Subject: Camera card for our wafer inspection tool

Hello,

We build laser wafer inspection tools. Two photomultiplier heads watch the light scattered from the wafer, and we need a plug-in camera card that turns their video into pixels for the image processor. We need 300 a year.

The card gets one slot of an IEC 60297 6U rack: a board 233.35 x 220 x 1.6 mm, with 2.5 mm left free along both guided edges. Its neighbours limit it to 13.7 mm above the component face and 3.27 mm below the board's mid-plane. The backplane has two 96-way DIN 41612 type C sockets, 133.35 mm apart. Each grips with up to 90 N and lets go after about 5 mm.

The head cables end in 5W1 D-sub plugs (shell E, 50 ohm coaxial), with 4-40 UNC screws 25 mm apart and hoods 32 mm wide and 14 mm thick. Leave 35 mm between the hoods for fingers. Solder joints must not carry a 50 N tug or push on a cable.

Each head sends 0 to -1 V. The pixel clock is 20 MHz, and the processor wants eight-bit values that have passed a correction curve. The slot supplies plus and minus 5 V and 12 V, 20 W in all. Air at 10 to 45 °C rises through the rack at 2 m/s. Keep chip cases under 85 °C and the card under 0.5 kg. We service it in a clean room, so nothing may flake.

A technician must free the card by hand, without tools, using no more than 35 N per hand. A push of 70 N must break nothing. On an extender card he sets levels and the head gain (at least 12 coarse steps). He also changes correction curves and timing on site, without soldering. Our engineers want 80 x 40 mm for hand-wired additions.

The maker is an electronics assembly firm with a small machine shop. It buys from the usual die casters, moulders, platers, turners, sheet-metal shops, extruders, press shops and circuit-board houses.

Regards

**Design reasoning**

**What one slot leaves me**

The rack fixes the board's outline, the plug positions and the height. The open questions are where two video channels go, how hot chips lose their heat, how the cables are held and how the card comes out.

Three loads matter: 50 N along a cable, 90 N of grip in each plug, and a 70 N push from a careless hand. Height is tight on both faces. Above the board, the input connector's flange is the tallest thing: its axis is at 7.3 mm and it is 12.5 mm high, so it ends at 7.3 + 6.25 = 13.55 mm. Below, the limit is 3.27 mm from mid-plane. Screw heads reach 0.8 + 2.1 = 2.9 mm.

**Two channels, front to back**

One card per channel would be simple, but there is one slot. So each channel runs from the front edge to the backplane: input, trimmers, converter, correction tables, logic, plug. The channels lie one above the other, and the small video signals stay at the front, away from the fast logic.

An eight-bit converter would match the output, but the correction curve would then stretch some steps and leave gaps. I use a ten-bit flash converter per channel and map 1,024 levels to 256 in a table. A second converter per channel at another gain would widen the range. At 2.8 W each, though, the card would go from 18 W to 23.6 W, over the 20 W allowed.

One ten-bit step of a 1 V signal is about 1 mV, so logic currents must not share the video's return path. The board is FR4 with six copper layers: signal, ground, signal, negative supply, positive supplies, signal. A two-layer board has no room for those planes. Eight supply filters stand level with the lower plug.

The inputs are 75 mm apart. With 32 mm hoods that leaves 43 mm for fingers.

**2.8 W under a small lid**

A bare converter offers 24 x 24 mm to the air. At about 40 W/m²K, 2.8 W would heat it by 2.8 / (40 x 0.000576) = 122 K, which is far too hot.

One 2 mm aluminium plate over the whole card would cool both converters. It would weigh 277 g, take the card to about 0.6 kg and cover the trimmers. Instead each converter gets its own six-fin sink, 18.7 x 22 x 8.5 mm, with the fins along the rising air. At 18.5 mm long it would wet about 1,900 mm² and rise by 2.8 / (40 x 0.0019) = 37 K. With about 3 K through a 0.2 mm adhesive film, that would make 85 °C in air at 45 °C, right at the limit. At 22 mm it wets 2,260 mm², so the rise is 2.8 / (40 x 0.00226) = 31 K and the case reaches 79 °C if all the heat leaves through the sink. The heat that the 68 leads carry into the board adds to the margin.

**Cables should pull on steel, not solder**

Held by its legs alone, an input would put 50 N x 7.3 mm = 365 N·mm into solder legs that all stand within 5.08 mm along the cable's line. So two steel angle brackets tie each flange to the board, and they also earth the shell. Each takes 25 N. Under a push, the foot bends at its screw hole: 25 x 7.3 / 1.16 mm³ = 157 MPa, against a yield of 355 MPa.

**Parting two plugs by hand**

A fixed handle would need the full 90 N from each hand, and the card would jump when the plugs let go. Two ejector levers at the front corners push against the rack's front rail instead. Each is a fork over the board's corner, with 2.15 mm cheeks either side of a 2.1 mm gap. A 2.5 mm coiled spring pin grips both cheeks and turns in a 2.7 mm hole in the board. The fork's two floors stop on the board's front edge, shut and at 80 degrees.

The levers are 6.4 mm thick and centred on the board. They reach 3.2 mm below mid-plane, just inside the limit until play in the fork lets them sink.

The upper arm crosses the upper cable hood, whose underside is only 0.3 mm above the board. The arm's last 10 mm are therefore thinned to 3.8 mm, and lie 0.2 mm below the board's top face. That leaves 0.5 mm to the hood, less any play in the fork.

The thumb pushes about 27 mm from the pivot and the rail bears about 11 mm out on the other side. The lever turns about the rail, so the ratio is (27 + 11) / 11, or about 3.5. So 90 N needs 26 N before friction, and I estimate 30 to 45 N with it. To reach 35 N in the worst case, the arm would have to grow to about 40 mm and run thin across most of the hood. The short arm falls short, so the longer one must replace it, with its section worked out anew for the 70 N push.

**Settings, programs and spare holes**

Each channel has four multi-turn trimmers and a four-way switch bank, which gives 16 gain steps. All are worked from the component face. A jumper selects amplifier gain. The correction tables and output formatting sit in six 24-pin sockets, and the timing chip in a 44-lead one. Three 28-lead logic chips are soldered.

The lower front area holds 38 x 20 plain holes at 2.54 mm pitch.

**Making 300 a year**

- **Board:** etched, laminated, drilled, plated and routed by a board house.
- **Levers:** 600 a year, injection moulded in PA6-GF30. The same piece turned over fits the other corner, so one tool makes both, in red and white. It parts at the lever's mid-plane with 1 degree of draft, and one slide forms the fork. The thumb end is square so that the gate trims flush.
- **Heat sinks:** sawn from a 6063 extrusion, tumbled and anodised black. The gaps are 6.5 mm deep and 2.3 mm wide, under 3 to 1, with round roots.
- **Brackets:** laser cut from 1.5 mm S355, bent once, tumbled and zinc plated.
- **Bought:** connectors, chips, sockets, trimmers, switches, filters, fuses, capacitors, pins and fasteners.

**Order of assembly**

1. Fit the solder-side parts, then reflow the converters and square logic chips.
2. Insert the small leaded parts, sockets, headers, filters, fuses and capacitors.
3. Screw on the backplane plugs.
4. Join brackets to inputs with the jack posts, then screw them to the board.
5. Wave solder and wash. Trimmers and switches are soldered by hand afterwards, so wash water stays out of the open sliders.
6. Bond the films and heat sinks.
7. Slide on the levers and drive their pins.
8. Plug in the programmed chips, then add labels and jumpers.

**Check against the brief**

- **Board, guides and plug spacing:** met but for the front corners. Plugs 133.35 mm apart; nothing nearer the guided edges than 3 mm, except the levers, which cover the first 8 mm at the front corners and need the guides to start behind them, which the customer must confirm.
- **Height:** missed above the board in the worst case. It is drawn at 13.55 mm against 13.7 mm, but the jack posts have 0.13 mm of play in the flange and again in the bracket, so the flange can sit at 13.81 mm. A jig must hold it down while they are tightened. Missed below the board too. A centred lever reaches 3.2 mm below mid-plane, but the fork has over 0.2 mm of play on each side of the board, so the lever can sink to 3.4 mm or more. The lever must be thinner and its fork closer, by amounts to be worked out from play and tilt. The customer's 14 mm hoods, lying over the board, reach 7.3 + 7 = 14.3 mm, which is 0.6 mm past the limit and must be agreed with him.
- **Between hoods:** met, 75 - 32 = 43 mm against 35 mm.
- **Cable load, 50 N:** missed as drawn. The brackets alone can carry it, at 157 MPa, but as they flex the soldered legs take a share, and they should carry none. That share must be worked out, the brackets stiffened or the contacts left to float, and the result tested.
- **20 MHz, eight bits:** to be tested. I estimate 7 MHz of video bandwidth, a rise time of 0.35 / 7 MHz = 50 ns, or one pixel. A full-scale step is still about 11% short one pixel later, and takes about three pixels to settle within one ten-bit step. The customer must say how much may spill into the next pixel, and the bandwidth be raised to suit.
- **Power:** not shown. I allow 18 W of the 20 W, and the converters take 2 x 2.8 = 5.6 W of it. The other 12.4 W must be added up from the parts' data.
- **Chip cases under 85 °C:** to be tested. There is little margin if the air falls below 2 m/s, and the upper converter stands in air that the lower one has warmed. The 22 mm sinks give 45 + 31 + 3 = 79 °C in fresh air. That leaves the upper one 6 K for the warmed air, to be measured in the rack. The ten other chips have no sinks: their case temperatures must be worked out, and sinks added where needed. On an extender card, out of the rack's air, the sinks could burn a finger, so each extender needs a guarded fan, which isn't in the model yet. It must blow 2 m/s along the fins, to keep them near 25 + 31 = 56 °C in a 25 °C room.
- **Mass:** met, 344 g against 500 g.
- **No flaking:** to be tested. The heat sinks are anodised, the brackets are plated and the board is masked. Paper labels can shed fibres, so the seven labels are polyester film.
- **Free of the backplane in 5 mm:** met by estimate. The nose travels about 20 mm, part of it free, and draws the card at least 11 mm.
- **35 N per hand:** missed in the worst case, 30 to 45 N. At 40 mm the ratio is (40 + 11) / 11 = 4.6, which brings 45 N down to about 34 N. That is too close for an estimate, so the new levers' force must be measured.
- **70 N push:** to be tested; I estimate about 60 MPa in the short arm, and more in a longer one.
- **Gain steps:** met, 16 against 12.
- **Changes without soldering:** met for tables and timing; the three soldered logic chips need rework.
- **Hand-wired area:** met, 94 x 48 mm between outer hole centres against 80 x 40 mm.

Two further trade-offs remain. The upper cable must come off before the card is pulled, because its hood covers the red arm. Without tools that takes thumb screws on the hood, so I must ask the customer whether his have them. And for faults on the card itself, the rack's supplies must limit the current. That may not stop a fire here, so each of the four supplies has a fuse between plug and filters. Even a line that carried all 18 W would draw only 18 / 5 = 3.6 A or 18 / 12 = 1.5 A, so the two 5 V lines get 5 A fuses and the two 12 V lines 2 A. A fault that draws less can still heat a part, so each line's current must be measured, to see whether a smaller fuse will do.

Open points, not yet in the model:

- **Release waits for:** new levers, the customer's answers on his hoods, guides and pixel spill, and the changes, sums and tests listed above. Nobody may power the card on an extender without its fan, and the service sheet says so.

design.py (build123d, millimetres) builds the pieces and their assembly, and ends with product, the parts list, where each made piece names the folder of its shop programs. Its other words: bodies: what moves as one, the first standing still; joins: how the copies of a body hold; joints: a tree, each at 0 in the pose drawn; holds_by: the pair that keeps a setting, or hand, or load; flexible: thin and springy; stops: copies that meet at the end of a range; order: each copy with the way it comes from, and how far; show: about six seconds of the product at work; stands: false if it is held, hung or bolted down; mounted: what a wall, door or bench holds; part_of: the larger machine; yearly: how many are made in a year; spec: the ratings, loads, sizes and flows of such a product.

FILE: design.py
"""Two-channel photomultiplier camera card of a wafer inspection tool: a 6U x 220 Eurocard, parts up."""
from math import hypot

from build123d import *


# Card, IEC 60297 6U x 220
CARD_L, CARD_W, CARD_T = 220, 233.35, 1.6
PITCH = 2.54
LEG_D, LEG_HOLE, LEG_L = 0.6, 0.8, 2.9  # one size for round and flat solder legs
GRID_AT, GRID_COUNT, GRID_HOLE = (78, 30.5, 0), (38, 20), 1.0  # prototyping field

# Ejector levers, about their pivots
PIVOT_X, PIVOT_IN, PIVOT_HOLE = 3.57, 5.55, 2.7  # IEC 60297 front holes
LEVER_T, DRAFT = 6.4, 1  # within the slot's pitch line, 3.27 from the card's middle
SWING = 80  # wide open, the nose still meets the rack's rail, which folds the lever
THUMB_FROM, THUMB_T, THUMB_R = 18, 3.8, 3  # the thumb end ducks under the upper input's cable hood
FORK_GAP, FORK_CLEAR, FORK_DRAFT = 2.1, 0.5, 0.5
FORK_CORE = [(-PIVOT_X, -5), (-6.2, -5.2), (-PIVOT_X, -10)]  # cores out the arm's root
LEVER_OUTLINE = [  # x, y, corner radius: boss, neck, heel, nose, back, thumb end, belly
    (4.2, -2.8, 3.8), (4.2, 4.6, 3.8), (-4.8, 3.1, 1.5), (-10, 8.8, 1.8), (-12.2, 9.1, 1.5), (-13.9, 10.7, 0.9), (-15.3, 9, 0.9),
    (-10.5, 3.6, 5), (-7, -15.2, 20), (-8.9, -28.9, 0.6), (-5.9, -28.9, 0.6), (-2.3, -19, 10), (-3.2, -6.3, 4)]
# The thumb end is square, so that its gate is cut off flush
PIN_D, PIN_L, PIN_WALL = 2.5, 6, 0.3
PIN_LEAD_IN = 0.2

# Backplane plugs, DIN 41612 (IEC 60603-2) type C male, about the middle between their fixing holes
PLUG_X, PLUG_SPACING, PLUG_FIX, PLUG_FIX_HOLE = CARD_L - 2.76, 133.35, 88.9, 2.8
PLUG_L, PLUG_H, PLUG_BACK, PLUG_MOUTH = 94, 11, -1.5, 10.2
BLOCK_L, EAR_H, EAR_FRONT = 83.8, 6, 4.2  # the block's ends keep the nuts from turning
SHROUD_L, SHROUD_BACK, CAVITY = 87.5, 3.2, (85.2, 8.8)
POST, POST_L, POST_HOLE = 0.6, 4.8, 1.0

# Inputs, D-sub (IEC 60807) shell E, layout 5W1, about the back of the flange.
HOOD = (32, 14)  # the widest and thickest cable hood: it lies over the card and the shut red lever
DSUB_X, DSUB_Y, DSUB_AXIS, DSUB_FIX = 16.6, (193, 118), 7.3, 25
FLANGE, FLANGE_T = (30.8, 12.5), 0.8
NOSE, NOSE_L, REAR, REAR_L, SHELL_T = (16.3, 7.9), 6, (19.2, 10.7), 3.8, 0.4
DSUB_FACE = -FLANGE_T - NOSE_L
DIMPLES, DIMPLE_X, DIMPLE_PITCH, DIMPLE_R, DIMPLE_DEPTH = 3, -5, 3.8, 1.2, 0.25
INSERT_BACK, COAX_X, COAX_BLOCK = 6, 9.2, 6.2
TAIL_HOLE, COAX_LEG_D, COAX_HOLE = 1.1, 1, 1.4
COAX_D, SOCKET_D, DSUB_PIN_D = 4.8, 1.6, 1
# Contacts 1 to 4: looking into a socket with its wide side up, each row counts from the right
SOCKETS = [(11, -5.5, 1.42), (11, 5.5, 1.42), (8.2, -4.2, -1.42), (8.2, 4.2, -1.42)]  # leg x, y; height over the axis
UNC4_D, UNC4_PITCH, UNC4_HOLE = 2.84, 0.635, 3.1  # 4-40 UNC
JACK_AF, JACK_STUD, JACK_DEPTH, JACK_NUT_T = 4.75, 5, 4.5, 2.4
BRACKET_W, BRACKET_END_R, BRACKET_REACH = 6, 2.5, 9.4
BRACKET_T, BRACKET_R, BRACKET_HOLE = 1.5, 1.5, 2.9

# Screws from below, ISO 7045, and nuts on top, ISO 4032
SCREW_D, NUT_AF, NUT_H = 2.5, 5, 2
HEAD_D, HEAD_H, PLUG_SCREW_L, BRACKET_SCREW_L = 5, 2.1, 10, 6

# Converters and heat sinks
ADC_BODY, ADC_H, ADC_LID, ADC_LID_T, ADC_KNEE, ADC_SPAN = 24, 2.6, 20.5, 0.4, 13.4, 30
ADC_CORNER, ADC_INDEX = 0.5, 1.4  # the index corner lies between pins 9 and 10
FILM = (19.5, 19.5, 0.2)  # bonds the sink, and takes up its growth against the lid
ADC_LEADS, FINE_PITCH, LEAD_W, LEAD_T = 17, 1.27, 0.7, 0.25
FINS, FIN_T, FIN_PITCH, SINK_L, SINK_H, SINK_BASE = 6, 1.2, 3.5, 22, 8.5, 2

# Controls, sockets and tall parts
TRIMMER, TRIMMER_SCREW_AT, TRIMMER_SCREW_D, TRIMMER_SCREW_H = (4.8, 9.5, 10), (1.1, 3.4), 2.2, 1.5
TRIMMER_STEM_D, TRIMMER_STEM_L = 1.4, 4
SWITCH, SLIDER, SLIDER_TRAVEL, SLIDER_SUNK = (11.7, 9.8, 6), (1.6, 2, 2), 1.8, 1.2
SLIDER_SET = (1, 1, -1, 1)
HEADER, HEADER_PIN, HEADER_PIN_L, SHUNT = (PITCH, 2 * PITCH, PITCH), 0.64, 6, (2.5, 5.6, 6)
DIP_SOCKET, DIP_BODY, DIP_ROWS, DIP_SHOULDER = (30.6, 10.2, 3), (30.2, 6.4, 3.2), 7.62, 1.5
DIP_LIFT, DIP_GRIP, CONTACT_GRIP = 0.5, 2.4, 0.01
PLCC_SOCKET, PLCC_POCKET, PLCC_KEY, PLCC_FLOOR, PLCC_CLAW_SLOT, PLCC_CONTACTS = (23.5, 23.5, 7.5), 17.9, 2.1, 3.3, (29, 2.4), 20
PLCC44, PLCC44_SPAN, PLCC28, PLCC28_SPAN, PLCC_H, PLCC_LEAD_H = 16.6, 17.5, 11.5, 12.45, 4, 3.2  # JEDEC MS-018
LABEL, LABEL_SHIFT = (16.5, 5.2, 0.1), 2
BEAD_D, BEAD_FOOT_R, BEAD_L, BEAD_LONG, BEAD_LEAN, BEAD_LIFT = 6.2, 1.6, 8.5, 12, 50, 4
FILTER_DISC, FILTER_T, FILTER_LIFT, FERRITE_D, FERRITE_L, SHOULDER_D = 6, 3.2, 3.8, 3.5, 4.4, 1.5
FUSE_D, FUSE_H = 8.5, 8

# Places on the card: x, y from its lower front corner, and turn
PLUGS = [(PLUG_X, (CARD_W + s * PLUG_SPACING) / 2, 0) for s in (1, -1)]
INPUTS = [(DSUB_X, y, 0) for y in DSUB_Y]
CONVERTERS = [(91, 204.5, 0), (91, 127.2, 0)]
TRIMMERS = [(43.4, 149, 0), (48.8, 149, 0), (15.5, 151.4, -90), (26, 139, 0),
            (43.4, 64.8, 0), (48.8, 64.8, 0), (15.5, 67.5, -90), (26, 52.6, 0)]
SWITCHES = [(15, 142.6, 0), (15, 59.2, 0)]
JUMPERS = [(47.9, 193, 0), (49, 113.9, 0)]
DIP_X = 129.2
PROGRAMMED = [(DIP_X, y - 5 * PITCH * row, 0) for y in (209.5, 124.7) for row in range(3)]
TIMING = (159.2, 160.7, 0)
LOGIC = [(163.5, 200.3, 180), (163.5, 120.8, 180), (186.2, 106.2, 180)]
BEADS = [(15.5, 172.3, 0), (140.7, 77.8, 0), (140.7, 44.3, 0)]
LAID_BEADS = [(13.2, 93.5, 180), (140.7, 62.3, 0), (140.7, 29, 180), (204.7, 113.6, 0)]
FILTERS = [(161.3, y - 3 * PITCH * row, 0) for y in (80, 46.8) for row in range(4)]
FUSES = [(188, 76 - 16 * row, 0) for row in range(4)]  # between the lower plug and the filters

PIVOTS = [(PIVOT_X, CARD_W - PIVOT_IN), (PIVOT_X, PIVOT_IN)]
PLUG_SCREWS = [(x, y + s * PLUG_FIX / 2) for x, y, _ in PLUGS for s in (1, -1)]
BRACKETS = [(x, y + s * DSUB_FIX / 2) for x, y, _ in INPUTS for s in (1, -1)]
BRACKET_SCREWS = [(x + BRACKET_REACH, y) for x, y in BRACKETS]
SLIDERS = [(x + (k - 1.5) * PITCH, y + s * SLIDER_TRAVEL / 2, s) for x, y, _ in SWITCHES for k, s in enumerate(SLIDER_SET)]
MID = LEVER_T / 2
UNDER, TOP = MID - CARD_T / 2, MID + CARD_T / 2
UP, DOWN = (Align.CENTER, Align.CENTER, Align.MIN), (Align.CENTER, Align.CENTER, Align.MAX)
OUTWARD = (Align.MIN, Align.CENTER, Align.MIN)


def grid(nx, ny, dx=PITCH, dy=PITCH):
    return [((i - (nx - 1) / 2) * dx, (j - (ny - 1) / 2) * dy) for j in range(ny) for i in range(nx)]


# Leg patterns
PLUG_LEGS = [(x - 2 * PITCH, y) for x, y in grid(3, 32)]
COAX_LEGS = [(COAX_X + x, y) for x, y in [(0, 0)] + grid(2, 2, 2 * PITCH, 2 * PITCH)]
INPUT_TAILS = [(x, y) for x, y, _ in SOCKETS]
TRIMMER_LEGS, JUMPER_LEGS = grid(1, 3), grid(1, 2)
BEAD_LEGS, FILTER_LEGS = grid(1, 2, dy=2 * PITCH), [(-2 * PITCH, 0), (0, -PITCH), (2 * PITCH, 0)]
SWITCH_LEGS, DIP_LEGS = grid(4, 2, dy=DIP_ROWS), grid(12, 2, dy=DIP_ROWS)
PLCC_LEGS = [p for p in grid(8, 8) if max(map(abs, p)) > 2 * PITCH and min(map(abs, p)) < 3 * PITCH]


def on_card(x, y, turn=0, z=0):
    return Location((x, y, TOP + z), (0, 0, turn))


def legs(points, top=0, d=LEG_D):
    """Adds solder legs to the part in work."""
    with Locations([(x, y, -LEG_L) for x, y in points]):
        Cylinder(d / 2, LEG_L + top, align=UP)


def block(x0, x1, width, height, z=0, mode=Mode.ADD):
    """Adds a box from x0 to x1 to the part in work."""
    with Locations((x0, 0, z)):
        Box(x1 - x0, width, height, align=OUTWARD, mode=mode)


def make_board():
    drilled = [(PLUGS, PLUG_LEGS, POST_HOLE), ([GRID_AT], grid(*GRID_COUNT), GRID_HOLE), (INPUTS, INPUT_TAILS, TAIL_HOLE),
               (TRIMMERS, TRIMMER_LEGS, LEG_HOLE), (SWITCHES, SWITCH_LEGS, LEG_HOLE), (JUMPERS, JUMPER_LEGS, POST_HOLE),
               (PROGRAMMED, DIP_LEGS, LEG_HOLE), ([TIMING], PLCC_LEGS, LEG_HOLE), (BEADS + LAID_BEADS + FUSES, BEAD_LEGS, LEG_HOLE),
               (FILTERS, FILTER_LEGS, LEG_HOLE), (INPUTS, COAX_LEGS, COAX_HOLE)]
    with BuildPart() as board:
        Box(CARD_L, CARD_W, CARD_T, align=Align.MIN)
        for points, d in (PIVOTS, PIVOT_HOLE), (PLUG_SCREWS, PLUG_FIX_HOLE), (BRACKET_SCREWS, BRACKET_HOLE):
            with Locations(points):
                Hole(d / 2)
        for places, pattern, d in drilled:
            with Locations([Location((x, y), turn) for x, y, turn in places]), Locations(pattern):
                Hole(d / 2)
    return board.part


def fork_room():
    """What the card's corner sweeps in the lever. Its two straight floors stop on the front edge, open and shut."""
    with BuildPart() as fork:
        with BuildSketch():
            Circle(hypot(PIVOT_X, PIVOT_IN) + FORK_CLEAR)
            with Locations(Rot(0, 0, SWING) * Pos(-PIVOT_X, 0)):
                Rectangle(20, 50, align=(Align.MAX, Align.CENTER), mode=Mode.SUBTRACT)
            Polygon(FORK_CORE, align=None)
            with Locations((-PIVOT_X, 0)):
                Rectangle(20, 50, align=(Align.MIN, Align.CENTER))
        extrude(amount=LEVER_T, both=True)
        for side in (1, -1):
            split(bisect_by=Plane(Location((0, 0, side * FORK_GAP / 2), (0, 90 + side * (90 - FORK_DRAFT), 0))))
    return fork.part


def make_lever():
    with BuildPart() as lever:
        with BuildSketch() as outline:
            Polygon([(x, y) for x, y, _ in LEVER_OUTLINE], align=None)
            for x, y, r in LEVER_OUTLINE:
                fillet(outline.vertices().sort_by_distance((x, y))[0], r)
        extrude(amount=LEVER_T / 2)
        draft(lever.faces().filter_by(Axis.Z, reverse=True), Plane.XY, DRAFT)
        mirror(about=Plane.XY)
        with BuildSketch(Plane.YZ) as relief, Locations((-THUMB_FROM, THUMB_T - LEVER_T / 2)):
            Polygon((0, 0), (LEVER_T, LEVER_T), (-20, LEVER_T), (-20, 0), align=None)
            fillet(relief.vertices().sort_by_distance((-THUMB_FROM, 0))[0], THUMB_R)
        extrude(amount=-20, mode=Mode.SUBTRACT)
        fillet(lever.faces().filter_by(lambda face: abs(face.normal_at().Z) > 0.5).edges(), 0.4)
        add(fork_room(), mode=Mode.SUBTRACT)
        with Locations(Pos(Z=LEVER_T / 2), Rot(X=180) * Pos(Z=LEVER_T / 2)):
            CounterSinkHole(PIN_D / 2, PIN_D / 2 + PIN_LEAD_IN, LEVER_T / 2)
    return lever.part


def make_spring_pin():
    with BuildPart() as pin:
        Cylinder(PIN_D / 2, PIN_L)
        chamfer(pin.edges().filter_by(GeomType.CIRCLE), PIN_WALL / 2)
        Hole(PIN_D / 2 - PIN_WALL)
    return pin.part


def make_heat_sink():
    with BuildPart() as sink:
        with BuildSketch(Plane.XZ) as section:
            Rectangle((FINS - 1) * FIN_PITCH + FIN_T, SINK_H, align=(Align.CENTER, Align.MIN))
            with Locations((0, SINK_H)), GridLocations(FIN_PITCH, 0, FINS - 1, 1):
                SlotOverall(2 * (SINK_H - SINK_BASE), FIN_PITCH - FIN_T, rotation=90, mode=Mode.SUBTRACT)
            corners = section.vertices().group_by(Axis.Y)
            fillet(corners[0] + corners[-1], 0.4)
        extrude(amount=SINK_L / 2, both=True)
    return sink.part


def make_bracket():
    with BuildPart() as bracket:
        block(0, BRACKET_REACH + BRACKET_W / 2, BRACKET_W, BRACKET_T)
        block(0, BRACKET_T, BRACKET_W, DSUB_AXIS + BRACKET_W / 2)
        for corner, r in (BRACKET_T, BRACKET_R), (0, BRACKET_R + BRACKET_T):
            fillet(bracket.edges().filter_by(Axis.Y).sort_by_distance((corner, 0, corner))[0], r)
        fillet(bracket.edges().filter_by(Axis.Z).group_by(Axis.X)[-1], BRACKET_END_R)
        fillet(bracket.edges().filter_by(Axis.X).group_by(Axis.Z)[-1], BRACKET_END_R)
        with Locations((BRACKET_REACH, 0)):
            Hole(BRACKET_HOLE / 2)
        with Locations(Location((0, 0, DSUB_AXIS), (0, 90, 0))):
            Hole(UNC4_HOLE / 2)
    return bracket.part


def make_plug_housing():
    with BuildPart() as housing:
        block(-PITCH, EAR_FRONT, PLUG_L, EAR_H)
        block(-PITCH, PLUG_BACK, BLOCK_L, EAR_H, mode=Mode.SUBTRACT)
        block(PLUG_BACK, SHROUD_BACK, BLOCK_L, PLUG_H)
        block(SHROUD_BACK, PLUG_MOUTH, SHROUD_L, PLUG_H)
        block(EAR_FRONT, PLUG_MOUTH, *CAVITY, (PLUG_H - CAVITY[1]) / 2, Mode.SUBTRACT)
        with GridLocations(0, PLUG_FIX, 1, 2):
            Hole(PLUG_FIX_HOLE / 2)
        add(make_plug_contacts(), mode=Mode.SUBTRACT)
    return housing.part


def make_plug_contacts():
    with BuildPart() as column:
        with BuildSketch(Plane.XZ):
            for row in range(3):
                x, z = -(row + 1) * PITCH, PLUG_H / 2 + (row - 1) * PITCH
                with BuildLine():
                    FilletPolyline((x, -LEG_L), (x, z), (EAR_FRONT + POST_L, z), radius=POST)
                trace(line_width=POST)
        extrude(amount=POST / 2, both=True)
    with BuildPart() as contacts:
        with GridLocations(0, PITCH, 1, 32):
            add(column.part)
    return contacts.part


def d_prism(size, x0, x1, inset=0):
    """A length of the D section, wide side up."""
    with BuildPart() as prism:
        with BuildSketch(Plane.YZ.offset(x0)) as section:
            with Locations((0, DSUB_AXIS)):
                Trapezoid(size[0] + 1 - 2 * inset, size[1] - 2 * inset, 80, rotation=180)
            fillet(section.vertices(), 2.5 - inset)
        extrude(amount=x1 - x0)
    return prism.part


def make_input_shell():
    with BuildPart() as shell:
        with BuildSketch(Plane.YZ), Locations((0, DSUB_AXIS)):
            RectangleRounded(*FLANGE, 1)
            with GridLocations(DSUB_FIX, 0, 2, 1):
                Circle(UNC4_HOLE / 2, mode=Mode.SUBTRACT)
        extrude(amount=-FLANGE_T)
        add([d_prism(NOSE, DSUB_FACE, 0), d_prism(REAR, 0, REAR_L)])
        add(d_prism(NOSE, DSUB_FACE, 0, SHELL_T), mode=Mode.SUBTRACT)
        add(d_prism(REAR, 0, REAR_L, SHELL_T), mode=Mode.SUBTRACT)
        with Locations((DIMPLE_X, 0, DSUB_AXIS + NOSE[1] / 2 + DIMPLE_R - DIMPLE_DEPTH)), GridLocations(0, DIMPLE_PITCH, 1, DIMPLES):
            Sphere(DIMPLE_R, rotation=(0, -90, 0), mode=Mode.SUBTRACT)
    return shell.part


def make_input_insert():
    with BuildPart() as insert:
        add([d_prism(NOSE, DSUB_FACE, 0, SHELL_T), d_prism(REAR, 0, INSERT_BACK, SHELL_T)])
        with BuildSketch(Plane.YZ.offset(DSUB_FACE)), Locations((0, DSUB_AXIS)):
            Circle(COAX_D / 2)
            with Locations([(y, z) for _, y, z in SOCKETS]):
                Circle(SOCKET_D / 2)
        extrude(amount=INSERT_BACK - DSUB_FACE, mode=Mode.SUBTRACT)
    return insert.part


def make_input_contacts():
    with BuildPart() as contacts:
        with Locations((COAX_X, 0, DSUB_AXIS)):  # the earthed elbow stands clear of the card on its legs
            Box(COAX_BLOCK, COAX_BLOCK, COAX_BLOCK)
        legs(COAX_LEGS, DSUB_AXIS - COAX_BLOCK / 2, COAX_LEG_D)
        with Locations(Location((DSUB_FACE, 0, DSUB_AXIS), (0, 90, 0))):
            Cylinder(COAX_D / 2, COAX_X - DSUB_FACE, align=UP)
            Cylinder(COAX_D / 2 - SHELL_T, NOSE_L, align=UP, mode=Mode.SUBTRACT)
            Cylinder(DSUB_PIN_D / 2, NOSE_L, align=UP)
        for x, y, z in SOCKETS:
            legs([(x, y)], DSUB_AXIS + z)
            with Locations(Location((DSUB_FACE, y, DSUB_AXIS + z), (0, 90, 0))):
                Cylinder(SOCKET_D / 2, x + LEG_D - DSUB_FACE, align=UP)
                Cylinder(DSUB_PIN_D / 2, NOSE_L, align=UP, mode=Mode.SUBTRACT)
    return contacts.part


def hexagon(flats, length):
    with BuildPart() as bar:
        with BuildSketch():
            RegularPolygon(flats / 2, 6, major_radius=False, rotation=30)
        extrude(amount=length)
    return bar.part


def make_jack_post():
    with BuildPart() as post:
        add(hexagon(JACK_AF, NOSE_L))
        Cylinder(UNC4_D / 2, JACK_STUD, align=DOWN)
        with Locations((0, 0, NOSE_L)):
            Hole(UNC4_D / 2, JACK_DEPTH)
    return post.part


def make_jack_nut():
    with BuildPart() as nut:
        add(hexagon(JACK_AF, JACK_NUT_T))
        Hole(UNC4_D / 2)
    return nut.part


def make_screw(length):
    with BuildPart() as screw:
        Cylinder(HEAD_D / 2, HEAD_H, align=UP)
        fillet(screw.edges().sort_by(Axis.Z)[-1], HEAD_H / 2)
        Cylinder(SCREW_D / 2, length, align=DOWN)
        with Locations((0, 0, HEAD_H)), PolarLocations(0, 2, angular_range=180):
            Box(SCREW_D, SCREW_D / 4, HEAD_H, mode=Mode.SUBTRACT)
    return screw.part


def make_nut():
    with BuildPart() as nut:
        Cylinder(0.58 * NUT_AF, NUT_H, align=UP)
        chamfer(nut.edges().filter_by(GeomType.CIRCLE), 0.35)
        add(hexagon(NUT_AF, NUT_H), rotation=(0, 0, 30), mode=Mode.INTERSECT)
        Hole(SCREW_D / 2)
    return nut.part


def make_converter():
    with BuildPart() as body:
        Box(ADC_BODY, ADC_BODY, ADC_H, align=UP)
        for x, y in grid(2, 2, ADC_BODY, ADC_BODY):
            chamfer(body.edges().filter_by(Axis.Z).sort_by_distance((x, y))[0], ADC_INDEX if max(x, y) < 0 else ADC_CORNER)
    return body.part


def make_converter_cap():
    with BuildPart() as lid:
        Box(ADC_LID, ADC_LID, ADC_LID_T, align=UP)
        fillet(lid.edges().filter_by(Axis.Z), 0.8)
    return lid.part


def make_converter_leads():
    with BuildPart() as leads:
        with PolarLocations(0, 4), GridLocations(0, FINE_PITCH, 1, ADC_LEADS):
            block(ADC_BODY / 2 - 0.8, ADC_KNEE, LEAD_W, LEAD_T, ADC_H)
            block(ADC_KNEE - LEAD_T, ADC_KNEE, LEAD_W, ADC_H)
            block(ADC_KNEE, ADC_SPAN / 2, LEAD_W, LEAD_T)
    return leads.part


def make_thermal_film():
    with BuildPart() as film:
        Box(*FILM, align=UP)
    return film.part


def make_trimmer():
    with BuildPart() as case:
        Box(*TRIMMER, align=UP)
        fillet(case.edges().filter_by(Axis.Z), 0.3)
        with Locations((*TRIMMER_SCREW_AT, TRIMMER[2])):
            Hole(TRIMMER_STEM_D / 2 + 0.05, TRIMMER_STEM_L)
        legs(TRIMMER_LEGS)
    return case.part


def make_trimmer_screw():
    with BuildPart() as screw:
        Cylinder(TRIMMER_SCREW_D / 2, TRIMMER_SCREW_H, align=UP)
        Cylinder(TRIMMER_STEM_D / 2, TRIMMER_STEM_L, align=DOWN)
        with Locations((0, 0, TRIMMER_SCREW_H)):
            Box(TRIMMER_SCREW_D, 0.55, TRIMMER_SCREW_H, mode=Mode.SUBTRACT)
    return screw.part


def make_switch_bank():
    with BuildPart() as case:
        Box(*SWITCH, align=UP)
        chamfer(case.edges().group_by(Axis.Z)[-1], 0.3)
        with Locations((0, 0, SWITCH[2])), GridLocations(PITCH, 0, len(SLIDER_SET), 1):
            Box(SLIDER[0] + 0.1, SLIDER[1] + SLIDER_TRAVEL, SLIDER_SUNK, align=DOWN, mode=Mode.SUBTRACT)
        legs(SWITCH_LEGS)
    return case.part


def make_slider():
    with BuildPart() as slider:
        Box(*SLIDER, align=UP)
        fillet(slider.edges().group_by(Axis.Z)[-1], 0.4)
    return slider.part


def make_header():
    with BuildPart() as header:
        Box(*HEADER, align=UP)
        with Locations((0, 0, -LEG_L)), Locations(JUMPER_LEGS):
            Box(HEADER_PIN, HEADER_PIN, LEG_L + HEADER[2] + HEADER_PIN_L, align=UP)
    return header.part


def make_jumper():
    with BuildPart() as jumper:
        Box(*SHUNT, align=UP)
        fillet(jumper.edges().filter_by(Axis.Z), 0.5)
        with Locations(JUMPER_LEGS):
            Box(HEADER_PIN - CONTACT_GRIP, HEADER_PIN - CONTACT_GRIP, SHUNT[2], align=UP, mode=Mode.SUBTRACT)  # its spring clip
    return jumper.part


def make_dip_socket():
    with BuildPart() as socket:
        Box(*DIP_SOCKET, align=UP)
        with Locations((0, 0, DIP_SOCKET[2])), Locations(DIP_LEGS):
            Box(LEG_D - CONTACT_GRIP, LEAD_T - CONTACT_GRIP, DIP_GRIP, align=DOWN, mode=Mode.SUBTRACT)
        legs(DIP_LEGS)
    return socket.part


def make_programmed_chip():
    with BuildPart() as chip:
        Box(*DIP_BODY, align=UP)
        chamfer(chip.edges().group_by(Axis.Z)[-1], 0.3)
        with Locations((DIP_BODY[0] / 2, 0, DIP_BODY[2])):
            Hole(1, 0.8)  # index notch
    return chip.part


def make_programmed_chip_leads():
    with BuildPart() as leads:
        inner, outer, knee = (DIP_ROWS - LEAD_T) / 2, (DIP_ROWS + LEAD_T) / 2, DIP_BODY[2] / 2
        with PolarLocations(0, 2, 90), GridLocations(0, PITCH, 1, len(DIP_LEGS) // 2):
            block(DIP_BODY[1] / 2, outer, DIP_SHOULDER, LEAD_T, knee)
            block(inner, outer, DIP_SHOULDER, knee + DIP_LIFT, -DIP_LIFT)
            block(inner, outer, LEG_D, DIP_GRIP, -DIP_LIFT - DIP_GRIP)
    return leads.part


def make_plcc_socket():
    with BuildPart() as socket:
        Box(*PLCC_SOCKET, align=UP)
        fillet(socket.edges().filter_by(Axis.Z), 2)
        with BuildSketch(Plane.XY.offset(PLCC_FLOOR)) as pocket:
            Rectangle(PLCC_POCKET, PLCC_POCKET)
            chamfer(pocket.vertices().sort_by_distance((PLCC_POCKET, PLCC_POCKET))[0], PLCC_KEY)  # only the chip's index corner passes
            SlotOverall(*PLCC_CLAW_SLOT, rotation=-45)  # for the extractor's claws
        extrude(amount=PLCC_SOCKET[2], mode=Mode.SUBTRACT)
        add(make_plcc_contacts(), mode=Mode.SUBTRACT)
        legs(PLCC_LEGS)
    return socket.part


def make_plcc_contacts():
    with BuildPart() as contacts:
        with PolarLocations(0, 4), GridLocations(0, FINE_PITCH, 1, len(PLCC_LEGS) // 4):
            block((PLCC44_SPAN - CONTACT_GRIP) / 2, PLCC_CONTACTS / 2, LEAD_W, PLCC_SOCKET[2] - PLCC_FLOOR, PLCC_FLOOR)
    return contacts.part


def make_plcc_chip(side):
    with BuildPart() as chip:
        Box(side, side, PLCC_H, align=UP)
        chamfer(chip.edges().filter_by(Axis.Z).sort_by_distance((side, side))[0], 1.1)  # index corner
        chamfer(chip.edges().group_by(Axis.Z)[-1], 0.3)
    return chip.part


def make_plcc_leads(side, count, span):
    with BuildPart() as leads:
        with PolarLocations(0, 4), GridLocations(0, FINE_PITCH, 1, count // 4):
            block(side / 2, span / 2, LEAD_W, PLCC_LEAD_H)
    return leads.part


def make_label():
    with BuildPart() as label:
        Box(*LABEL, align=UP)
        fillet(label.edges().filter_by(Axis.Z), 0.8)
    return label.part


def make_tantalum(length, lean, lift):
    with BuildPart() as drop:
        with BuildSketch(Plane.XZ):
            with BuildLine():
                crown = CenterArc((0, length - BEAD_D / 2), BEAD_D / 2, 0, 90)
                TangentArc(crown @ 0, (BEAD_FOOT_R, 0), tangent=(0, -1))
                Polyline((BEAD_FOOT_R, 0), (0, 0), crown @ 1)
            make_face()
        revolve()
    with BuildPart() as bead:
        with BuildSketch():  # the coating runs down the legs and seats on the card
            SlotCenterToCenter(2 * PITCH, SHOULDER_D, rotation=90)
        extrude(amount=lift + SHOULDER_D / 2)
        fillet(bead.edges().group_by(Axis.Z)[-1], SHOULDER_D / 3)
        with Locations(Location((0, 0, lift), (0, lean, 0))):
            add(drop.part)
        legs(BEAD_LEGS)
    return bead.part


def make_supply_filter():
    """A pi filter: the through lead carries the ferrite, and the disc shunts both its ends to the earth leg."""
    with BuildPart() as body:
        with BuildSketch(Plane.XZ), Locations((0, FILTER_LIFT)):
            RectangleRounded(FILTER_DISC, FILTER_DISC, 2.4, align=(Align.CENTER, Align.MIN))
        extrude(amount=FILTER_T / 2, both=True)
        fillet(body.edges().filter_by(Axis.Y, reverse=True), 1.2)
        with BuildLine(Plane.XZ) as arch:  # coated outer legs
            x, z = FILTER_LEGS[-1][0], FILTER_LIFT + SHOULDER_D
            FilletPolyline((x, 0), (x, z), (-x, z), (-x, 0), radius=SHOULDER_D)
        with BuildSketch(), Locations((x, 0)):
            Circle(SHOULDER_D / 2)
        sweep(path=arch.wire())
        with BuildLine(Plane.YZ) as earth_leg:
            FilletPolyline((-PITCH, 0), (-PITCH, z), (0, z), radius=LEG_D)
        with BuildSketch(), Locations(FILTER_LEGS[1]):
            Circle(LEG_D / 2)
        sweep(path=earth_leg.wire())
        with Locations((0, 0, FILTER_LIFT / 2)):  # through lead
            Cylinder(LEG_D / 2, 2 * x, rotation=(0, 90, 0))
        legs(FILTER_LEGS)
    return body.part


def make_filter_ferrite():
    with BuildPart() as ferrite:
        with BuildSketch(Plane.YZ), Locations((0, FILTER_LIFT / 2)):
            Circle(FERRITE_D / 2)
            Circle(LEG_D / 2, mode=Mode.SUBTRACT)
        extrude(amount=FERRITE_L / 2, both=True)
    return ferrite.part


def make_fuse():
    with BuildPart() as fuse:
        Cylinder(FUSE_D / 2, FUSE_H, align=UP)
        fillet(fuse.edges().sort_by(Axis.Z)[-1], 0.5)
        legs(BEAD_LEGS)
    return fuse.part


TRIMMER_SCREWS = [on_card(*p) * Pos(*TRIMMER_SCREW_AT, TRIMMER[2]) for p in TRIMMERS]
CHIP_Z = DIP_SOCKET[2] + DIP_LIFT

if __name__ == "__main__":
    def placed(piece, places, z=0):
        return [on_card(*place, z=z) * piece for place in places]

    lever, pin, label, slider, trimmer_screw = make_lever(), make_spring_pin(), make_label(), make_slider(), make_trimmer_screw()
    jack_post, jack_nut = make_jack_post(), make_jack_nut()
    plug_screw, bracket_screw, nut = make_screw(PLUG_SCREW_L), make_screw(BRACKET_SCREW_L), make_nut()
    assembly = Compound(children=[
        Location((0, 0, UNDER)) * make_board(),  # Board-1
        Location((*PIVOTS[0], MID)) * lever,  # Red lever-1
        Location((*PIVOTS[1], MID), (180, 0, 0)) * lever,  # White lever-1
        *[Location((x, y, MID)) * pin for x, y in PIVOTS],  # Spring pin
        *placed(make_plug_housing(), PLUGS),  # Backplane plug
        *placed(make_plug_contacts(), PLUGS),  # Plug contacts
        *[Location((x, y, UNDER), (180, 0, 0)) * plug_screw for x, y in PLUG_SCREWS],  # Plug screw
        *placed(nut, PLUG_SCREWS, EAR_H),  # Plug nut
        *placed(make_input_shell(), INPUTS),  # Input shell
        *placed(make_input_insert(), INPUTS),  # Input insert
        *placed(make_input_contacts(), INPUTS),  # Input contacts
        *placed(make_bracket(), BRACKETS),  # Bracket
        *[Location((x - FLANGE_T, y, TOP + DSUB_AXIS), (0, -90, 0)) * jack_post for x, y in BRACKETS],  # Jack post
        *[Location((x + BRACKET_T, y, TOP + DSUB_AXIS), (0, 90, 0)) * jack_nut for x, y in BRACKETS],  # Jack nut
        *[Location((x, y, UNDER), (180, 0, 0)) * bracket_screw for x, y in BRACKET_SCREWS],  # Bracket screw
        *placed(nut, BRACKET_SCREWS, BRACKET_T),  # Bracket nut
        *placed(make_converter(), CONVERTERS),  # Converter
        *placed(make_converter_cap(), CONVERTERS, ADC_H),  # Converter cap
        *placed(make_converter_leads(), CONVERTERS),  # Converter leads
        *placed(make_thermal_film(), CONVERTERS, ADC_H + ADC_LID_T),  # Thermal film
        *placed(make_heat_sink(), CONVERTERS, ADC_H + ADC_LID_T + FILM[2]),  # Heat sink
        *placed(make_trimmer(), TRIMMERS),  # Trimmer
        *[place * trimmer_screw for place in TRIMMER_SCREWS],  # Trimmer screw
        *placed(make_switch_bank(), SWITCHES),  # Switch bank
        *[on_card(x, y, z=SWITCH[2] - SLIDER_SUNK) * slider for x, y, _ in SLIDERS],  # Slider
        *placed(make_header(), JUMPERS),  # Header
        *placed(make_jumper(), JUMPERS, HEADER[2]),  # Jumper
        *placed(make_dip_socket(), PROGRAMMED),  # DIP socket
        *placed(make_programmed_chip(), PROGRAMMED, CHIP_Z),  # Programmed chip
        *placed(make_programmed_chip_leads(), PROGRAMMED, CHIP_Z),  # Programmed chip leads
        on_card(*TIMING) * make_plcc_socket(),  # PLCC socket-1
        on_card(*TIMING) * make_plcc_contacts(),  # PLCC contacts-1
        on_card(*TIMING, PLCC_FLOOR) * make_plcc_chip(PLCC44),  # Timing chip-1
        on_card(*TIMING, PLCC_FLOOR) * make_plcc_leads(PLCC44, 44, PLCC44_SPAN),  # Timing chip leads-1
        *placed(make_plcc_chip(PLCC28), LOGIC),  # Logic chip
        *placed(make_plcc_leads(PLCC28, 28, PLCC28_SPAN), LOGIC),  # Logic chip leads
        *placed(label, [(x - LABEL_SHIFT, y) for x, y, _ in PROGRAMMED], CHIP_Z + DIP_BODY[2]),  # Label
        on_card(*TIMING[:2], 90, PLCC_FLOOR + PLCC_H) * label,  # Label-7
        *placed(make_tantalum(BEAD_L, 0, SHOULDER_D / 2), BEADS),  # Tantalum capacitor
        *placed(make_tantalum(BEAD_LONG, BEAD_LEAN, BEAD_LIFT), LAID_BEADS),  # Large tantalum capacitor
        *placed(make_supply_filter(), FILTERS),  # EMI suppressor
        *placed(make_filter_ferrite(), FILTERS),  # Ferrite
        *placed(make_fuse(), FUSES[:2]),  # Large fuse
        *placed(make_fuse(), FUSES[2:]),  # Small fuse
    ])


def copies(name, count):
    return [f"{name}-{n + 1}" for n in range(count)]


def unit(name, parts):
    """A bought unit: {piece: (material, finish, grams)}."""
    return {piece: {"bought": name, "material": m, "finish": f, "grams": g} for piece, (m, f, g) in parts.items()}


def unc4(male, z0, z1):
    return {"male": male, "d": UNC4_D, "pitch": UNC4_PITCH, "from": [0, 0, z0], "to": [0, 0, z1]}


def put(count, *names, way=(0, 0, 1)):
    return {"put": [copy for name in names for copy in copies(name, count)], "from": way, "travel": 25}


YELLOW_ZINC = "#cbb878 zinc steel"
SOLDERED = {"Plug contacts": 2, "Input contacts": 2, "Converter leads": 2, "Trimmer": 8, "Switch bank": 2, "Header": 2, "Logic chip leads": 3,
            "DIP socket": 6, "PLCC socket": 1, "Tantalum capacitor": 3, "Large tantalum capacitor": 4, "EMI suppressor": 8,
            "Large fuse": 2, "Small fuse": 2}
EJECTORS = [("upper ejector", "Red lever-1", "Spring pin-1", PIVOTS[0], -1), ("lower ejector", "White lever-1", "Spring pin-2", PIVOTS[1], 1)]

product = {
    "name": "Wafer inspection PMT camera board",
    "yearly": 300,
    "pieces": {
        "Board": {"folder": "board", "material": "FR4", "finish": "#2c6b40 plastic"},
        "Red lever": {"folder": "lever", "material": "PA6-GF30", "finish": "#d8483c plastic"},
        "White lever": {"folder": "lever", "material": "PA6-GF30", "finish": "#eeeeda plastic"},
        "Heat sink": {"folder": "heat_sink", "material": "aluminium 6063-T6", "finish": "#2a2828 anodised aluminium"},
        "Bracket": {"folder": "bracket", "material": "structural steel S355", "finish": YELLOW_ZINC},  # cold-forming S355MC
        "Plug screw": {"bought": f"ISO7045 M{SCREW_D}x{PLUG_SCREW_L}"},
        "Plug nut": {"bought": f"ISO4032 M{SCREW_D}"},
        "Bracket screw": {"bought": f"ISO7045 M{SCREW_D}x{BRACKET_SCREW_L}"},
        "Bracket nut": {"bought": f"ISO4032 M{SCREW_D}"},
        "Spring pin": {"bought": f"coiled spring pin ISO 8751 {PIN_D} x {PIN_L}, light duty", "material": "spring steel", "finish": "zinc steel",
                       "grams": 0.1, "flexible": True},
        "Jack post": {"bought": "D-sub jack post 4-40 UNC", "material": "steel", "finish": YELLOW_ZINC, "grams": 1,
                      "threads": [unc4(True, 0, -JACK_STUD), unc4(False, NOSE_L, NOSE_L - JACK_DEPTH)]},
        "Jack nut": {"bought": "hexagon nut 4-40 UNC, small pattern", "material": "steel", "finish": YELLOW_ZINC, "grams": 0.3,
                     "threads": [unc4(False, 0, JACK_NUT_T)]},
        **unit("DIN 41612 type C male connector, 96 pins, right angle, 2 A", {
            "Backplane plug": ("PBT-GF30", "#eeeedd plastic", 9), "Plug contacts": ("brass", "tin", 6)}),
        **unit("D-sub 5W1 socket, right angle, 50 ohm coaxial contact", {
            "Input shell": ("steel", "tin", 4), "Input insert": ("PBT-GF30", "#3f7f72 plastic", 2), "Input contacts": ("brass", "gold", 4)}),
        **unit("10-bit flash converter, 68-lead ceramic, +5 V and -5 V, 2.8 W", {
            "Converter": ("ceramic Al2O3", "#6a5060 plastic", 5), "Converter cap": ("nickel alloy Kovar", "gold", 1),
            "Converter leads": ("nickel alloy Kovar", "gold", 0.6)}),
        **unit("thermal pad, double-sided adhesive film 0.2, 0.6 W/mK, to 125 C", {"Thermal film": ("polyimide", "#4450b0 plastic", 0.1)}),
        **unit("cermet trimmer potentiometer 10k, 25 turns, 3/8 inch", {
            "Trimmer": ("PBT-GF30", "#2f74e0 plastic", 0.8), "Trimmer screw": ("brass", "brass", 0.1)}),
        **unit("DIP switch, 4 ways, 24 V 25 mA", {
            "Switch bank": ("PBT-GF30", "#ea4a44 plastic", 0.9), "Slider": ("PA6", "white plastic", 0.01)}),
        **unit("pin header 1x2, 2.54 mm pitch, straight", {"Header": ("PBT-GF30", "black plastic", 0.1)}),
        **unit("jumper link 2.54", {"Jumper": ("PBT-GF30", "#2f9af0 plastic", 0.1)}),
        **unit("DIP-24 socket, 7.62", {"DIP socket": ("PBT-GF30", "black plastic", 1.4)}),
        **unit("programmed PROM or PAL, DIP-24, 5 V", {
            "Programmed chip": ("cast epoxy", "#48484a plastic", 1.4), "Programmed chip leads": ("copper", "tin", 0.3)}),
        **unit("PLCC-44 socket", {"PLCC socket": ("PPS-GF40", "#38363a plastic", 2), "PLCC contacts": ("phosphor bronze", "tin", 1)}),
        **unit("programmable logic, PLCC-44, 5 V", {
            "Timing chip": ("cast epoxy", "#58585a plastic", 2), "Timing chip leads": ("copper", "tin", 0.4)}),
        **unit("programmable logic 22V10, PLCC-28, 5 V", {
            "Logic chip": ("cast epoxy", "#58585a plastic", 0.9), "Logic chip leads": ("copper", "tin", 0.2)}),
        **unit("self-adhesive polyester film label", {"Label": ("PET", "white plastic", 0.01)}),
        **unit("dipped tantalum capacitor 22uF 25V", {"Tantalum capacitor": ("cast epoxy", "#eab030 plastic", 0.7)}),
        **unit("dipped tantalum capacitor 22uF 25V, long case", {"Large tantalum capacitor": ("cast epoxy", "#eab030 plastic", 1.1)}),
        **unit("three-terminal EMI suppressor 22nF 50V 6 A", {
            "EMI suppressor": ("cast epoxy", "#4a86d8 plastic", 0.4), "Ferrite": ("ceramic ferrite NiZn", "dark grey plastic", 0.2)}),
        **unit("radial fuse 5 A, slow, 5.08 mm pitch", {"Large fuse": ("PBT-GF30", "black plastic", 0.7)}),  # +5 V and -5 V
        **unit("radial fuse 2 A, slow, 5.08 mm pitch", {"Small fuse": ("PBT-GF30", "black plastic", 0.7)}),  # +12 V and -12 V
    },
    "bodies": {
        "card": ["Board-1"],
        **{name: [arm, pivot] for name, arm, pivot, *_ in EJECTORS},
        **{f"trim {n}": [f"Trimmer screw-{n}"] for n in range(1, len(TRIMMERS) + 1)},
        **{f"switch {n}": [f"Slider-{n}"] for n in range(1, len(SLIDERS) + 1)},
    },
    "joins": [
        *[[copy, "Board-1", "solder"] for name, count in SOLDERED.items() for copy in copies(name, count)],
        *[[pivot, arm, "press"] for _, arm, pivot, *_ in EJECTORS],
        *[[f"{a}-{n + 1}", f"{b}-{n + 1}", how] for a, b, how, count in [
            ("Thermal film", "Converter cap", "glue", 2), ("Heat sink", "Thermal film", "glue", 2), ("Label", "Programmed chip", "glue", 6),
            # These three are no press fits: they plug into spring contacts and pull out again
            ("Jumper", "Header", "press", 2), ("Programmed chip leads", "DIP socket", "press", 6),
            ("Timing chip leads", "PLCC contacts", "press", 1)] for n in range(count)],
        ["Label-7", "Timing chip-1", "glue"],
        *[[f"{male}-{n}", f"{female}-{n}", "glue"] for n in range(1, 5) for male, female in [  # thread locker
            ("Plug screw", "Plug nut"), ("Bracket screw", "Bracket nut"), ("Jack post", "Jack nut")]],
    ],
    "joints": [
        *[{"name": name, "type": "hinge", "on": "card", "moves": name, "at": [*at, MID], "axis": [0, 0, sense], "range": [0, SWING],
           "holds_by": "hand"} for name, _, _, at, sense in EJECTORS],
        # A trimmer's screw has no stop: its wiper runs for 25 turns and then slips
        *[{"name": f"trim {n}", "type": "hinge", "on": "card", "moves": f"trim {n}", "at": list(place.position), "axis": [0, 0, 1],
           "holds_by": [f"Trimmer screw-{n}", f"Trimmer-{n}"]} for n, place in enumerate(TRIMMER_SCREWS, 1)],
        *[{"name": f"switch {n}", "type": "slide", "on": "card", "moves": f"switch {n}", "at": [x, y, TOP + SWITCH[2]], "axis": [0, -s, 0],
           "range": [0, SLIDER_TRAVEL], "holds_by": [f"Slider-{n}", f"Switch bank-{(n + 3) // 4}"]} for n, (x, y, s) in enumerate(SLIDERS, 1)],
    ],
    "stops": [{"joint": name, "at": angle, "between": [arm, "Board-1"]} for name, arm, *_ in EJECTORS for angle in (0, SWING)],
    "order": [
        {"put": ["Board-1"]},  # with its solder-side parts, and its small leaded ones, which go in after the next two steps are reflowed
        put(2, "Converter", "Converter cap", "Converter leads"), put(3, "Logic chip", "Logic chip leads"),
        put(6, "DIP socket"), put(1, "PLCC socket", "PLCC contacts"), put(2, "Header"), put(8, "EMI suppressor", "Ferrite"),
        put(3, "Tantalum capacitor"), put(4, "Large tantalum capacitor"), put(2, "Large fuse", "Small fuse"),
        put(2, "Backplane plug", "Plug contacts"), put(4, "Plug screw", way=(0, 0, -1)), put(4, "Plug nut"),
        *[step for n in (1, 2) for step in (
            {"group": f"input {n}", "steps": [
                {"put": [f"Input {part}-{n}" for part in ("shell", "insert", "contacts")]},
                *[{"put": [f"{name}-{2 * n - 1}", f"{name}-{2 * n}"], "from": [way, 0, 0], "travel": 25}
                  for name, way in (("Bracket", 1), ("Jack post", -1), ("Jack nut", 1))]]},
            {"put": [f"@input {n}"], "from": [0, 0, 1], "travel": 25})],
        put(4, "Bracket screw", way=(0, 0, -1)), put(4, "Bracket nut"),  # then wave soldered and washed
        put(8, "Trimmer", "Trimmer screw"),  # soldered by hand, like the switches
        {"put": copies("Switch bank", 2) + copies("Slider", 8), "from": [0, 0, 1], "travel": 25},
        put(2, "Thermal film"), put(2, "Heat sink"),
        put(1, "Red lever", "White lever", way=(-1, 0, 0)), put(2, "Spring pin"),
        put(6, "Programmed chip", "Programmed chip leads"), put(1, "Timing chip", "Timing chip leads"),
        put(7, "Label"), put(2, "Jumper"),
    ],
    "show": [
        {"move": {"upper ejector": 70, "lower ejector": 70}, "seconds": 1.5},
        {"move": {"switch 1": SLIDER_TRAVEL, "switch 5": SLIDER_TRAVEL}, "seconds": 1},
        {"move": {"trim 4": 720, "trim 8": 720}, "seconds": 2},
        {"move": {"upper ejector": 0, "lower ejector": 0}, "seconds": 1.5},
    ],
    "stands": False,
    "mounted": ["Board-1"],  # its edges only slide in the rack's guides; the plugs' friction keeps it home
    "part_of": "card rack of a wafer inspection tool",
    "spec": {
        "size": [239, 243, 17.6], "grams": 344, "volts": 5, "watts": 18, "range_c": [10, 45],  # also -5 V and 12 V of both signs
        "air_m_s": 2, "hood_mm": HOOD,  # the rack's fans blow along the fins; the head cables have slim hoods
        "mates": [["Board-1", "IEC 60297 6U x 220 card guides"],
                  *[[f"Backplane plug-{n}", "DIN 41612 type C", [x + PLUG_MOUTH, y, TOP + PLUG_H / 2], [1, 0, 0]]
                    for n, (x, y, _) in enumerate(PLUGS, 1)],
                  *[[f"Input shell-{n}", "D-sub 5W1", [x + DSUB_FACE, y, TOP + DSUB_AXIS], [-1, 0, 0]]
                    for n, (x, y, _) in enumerate(INPUTS, 1)]],
        "loads": [{"joint": name, "newtons": 70} for name, *_ in EJECTORS],  # a thumb's full force
    },
}
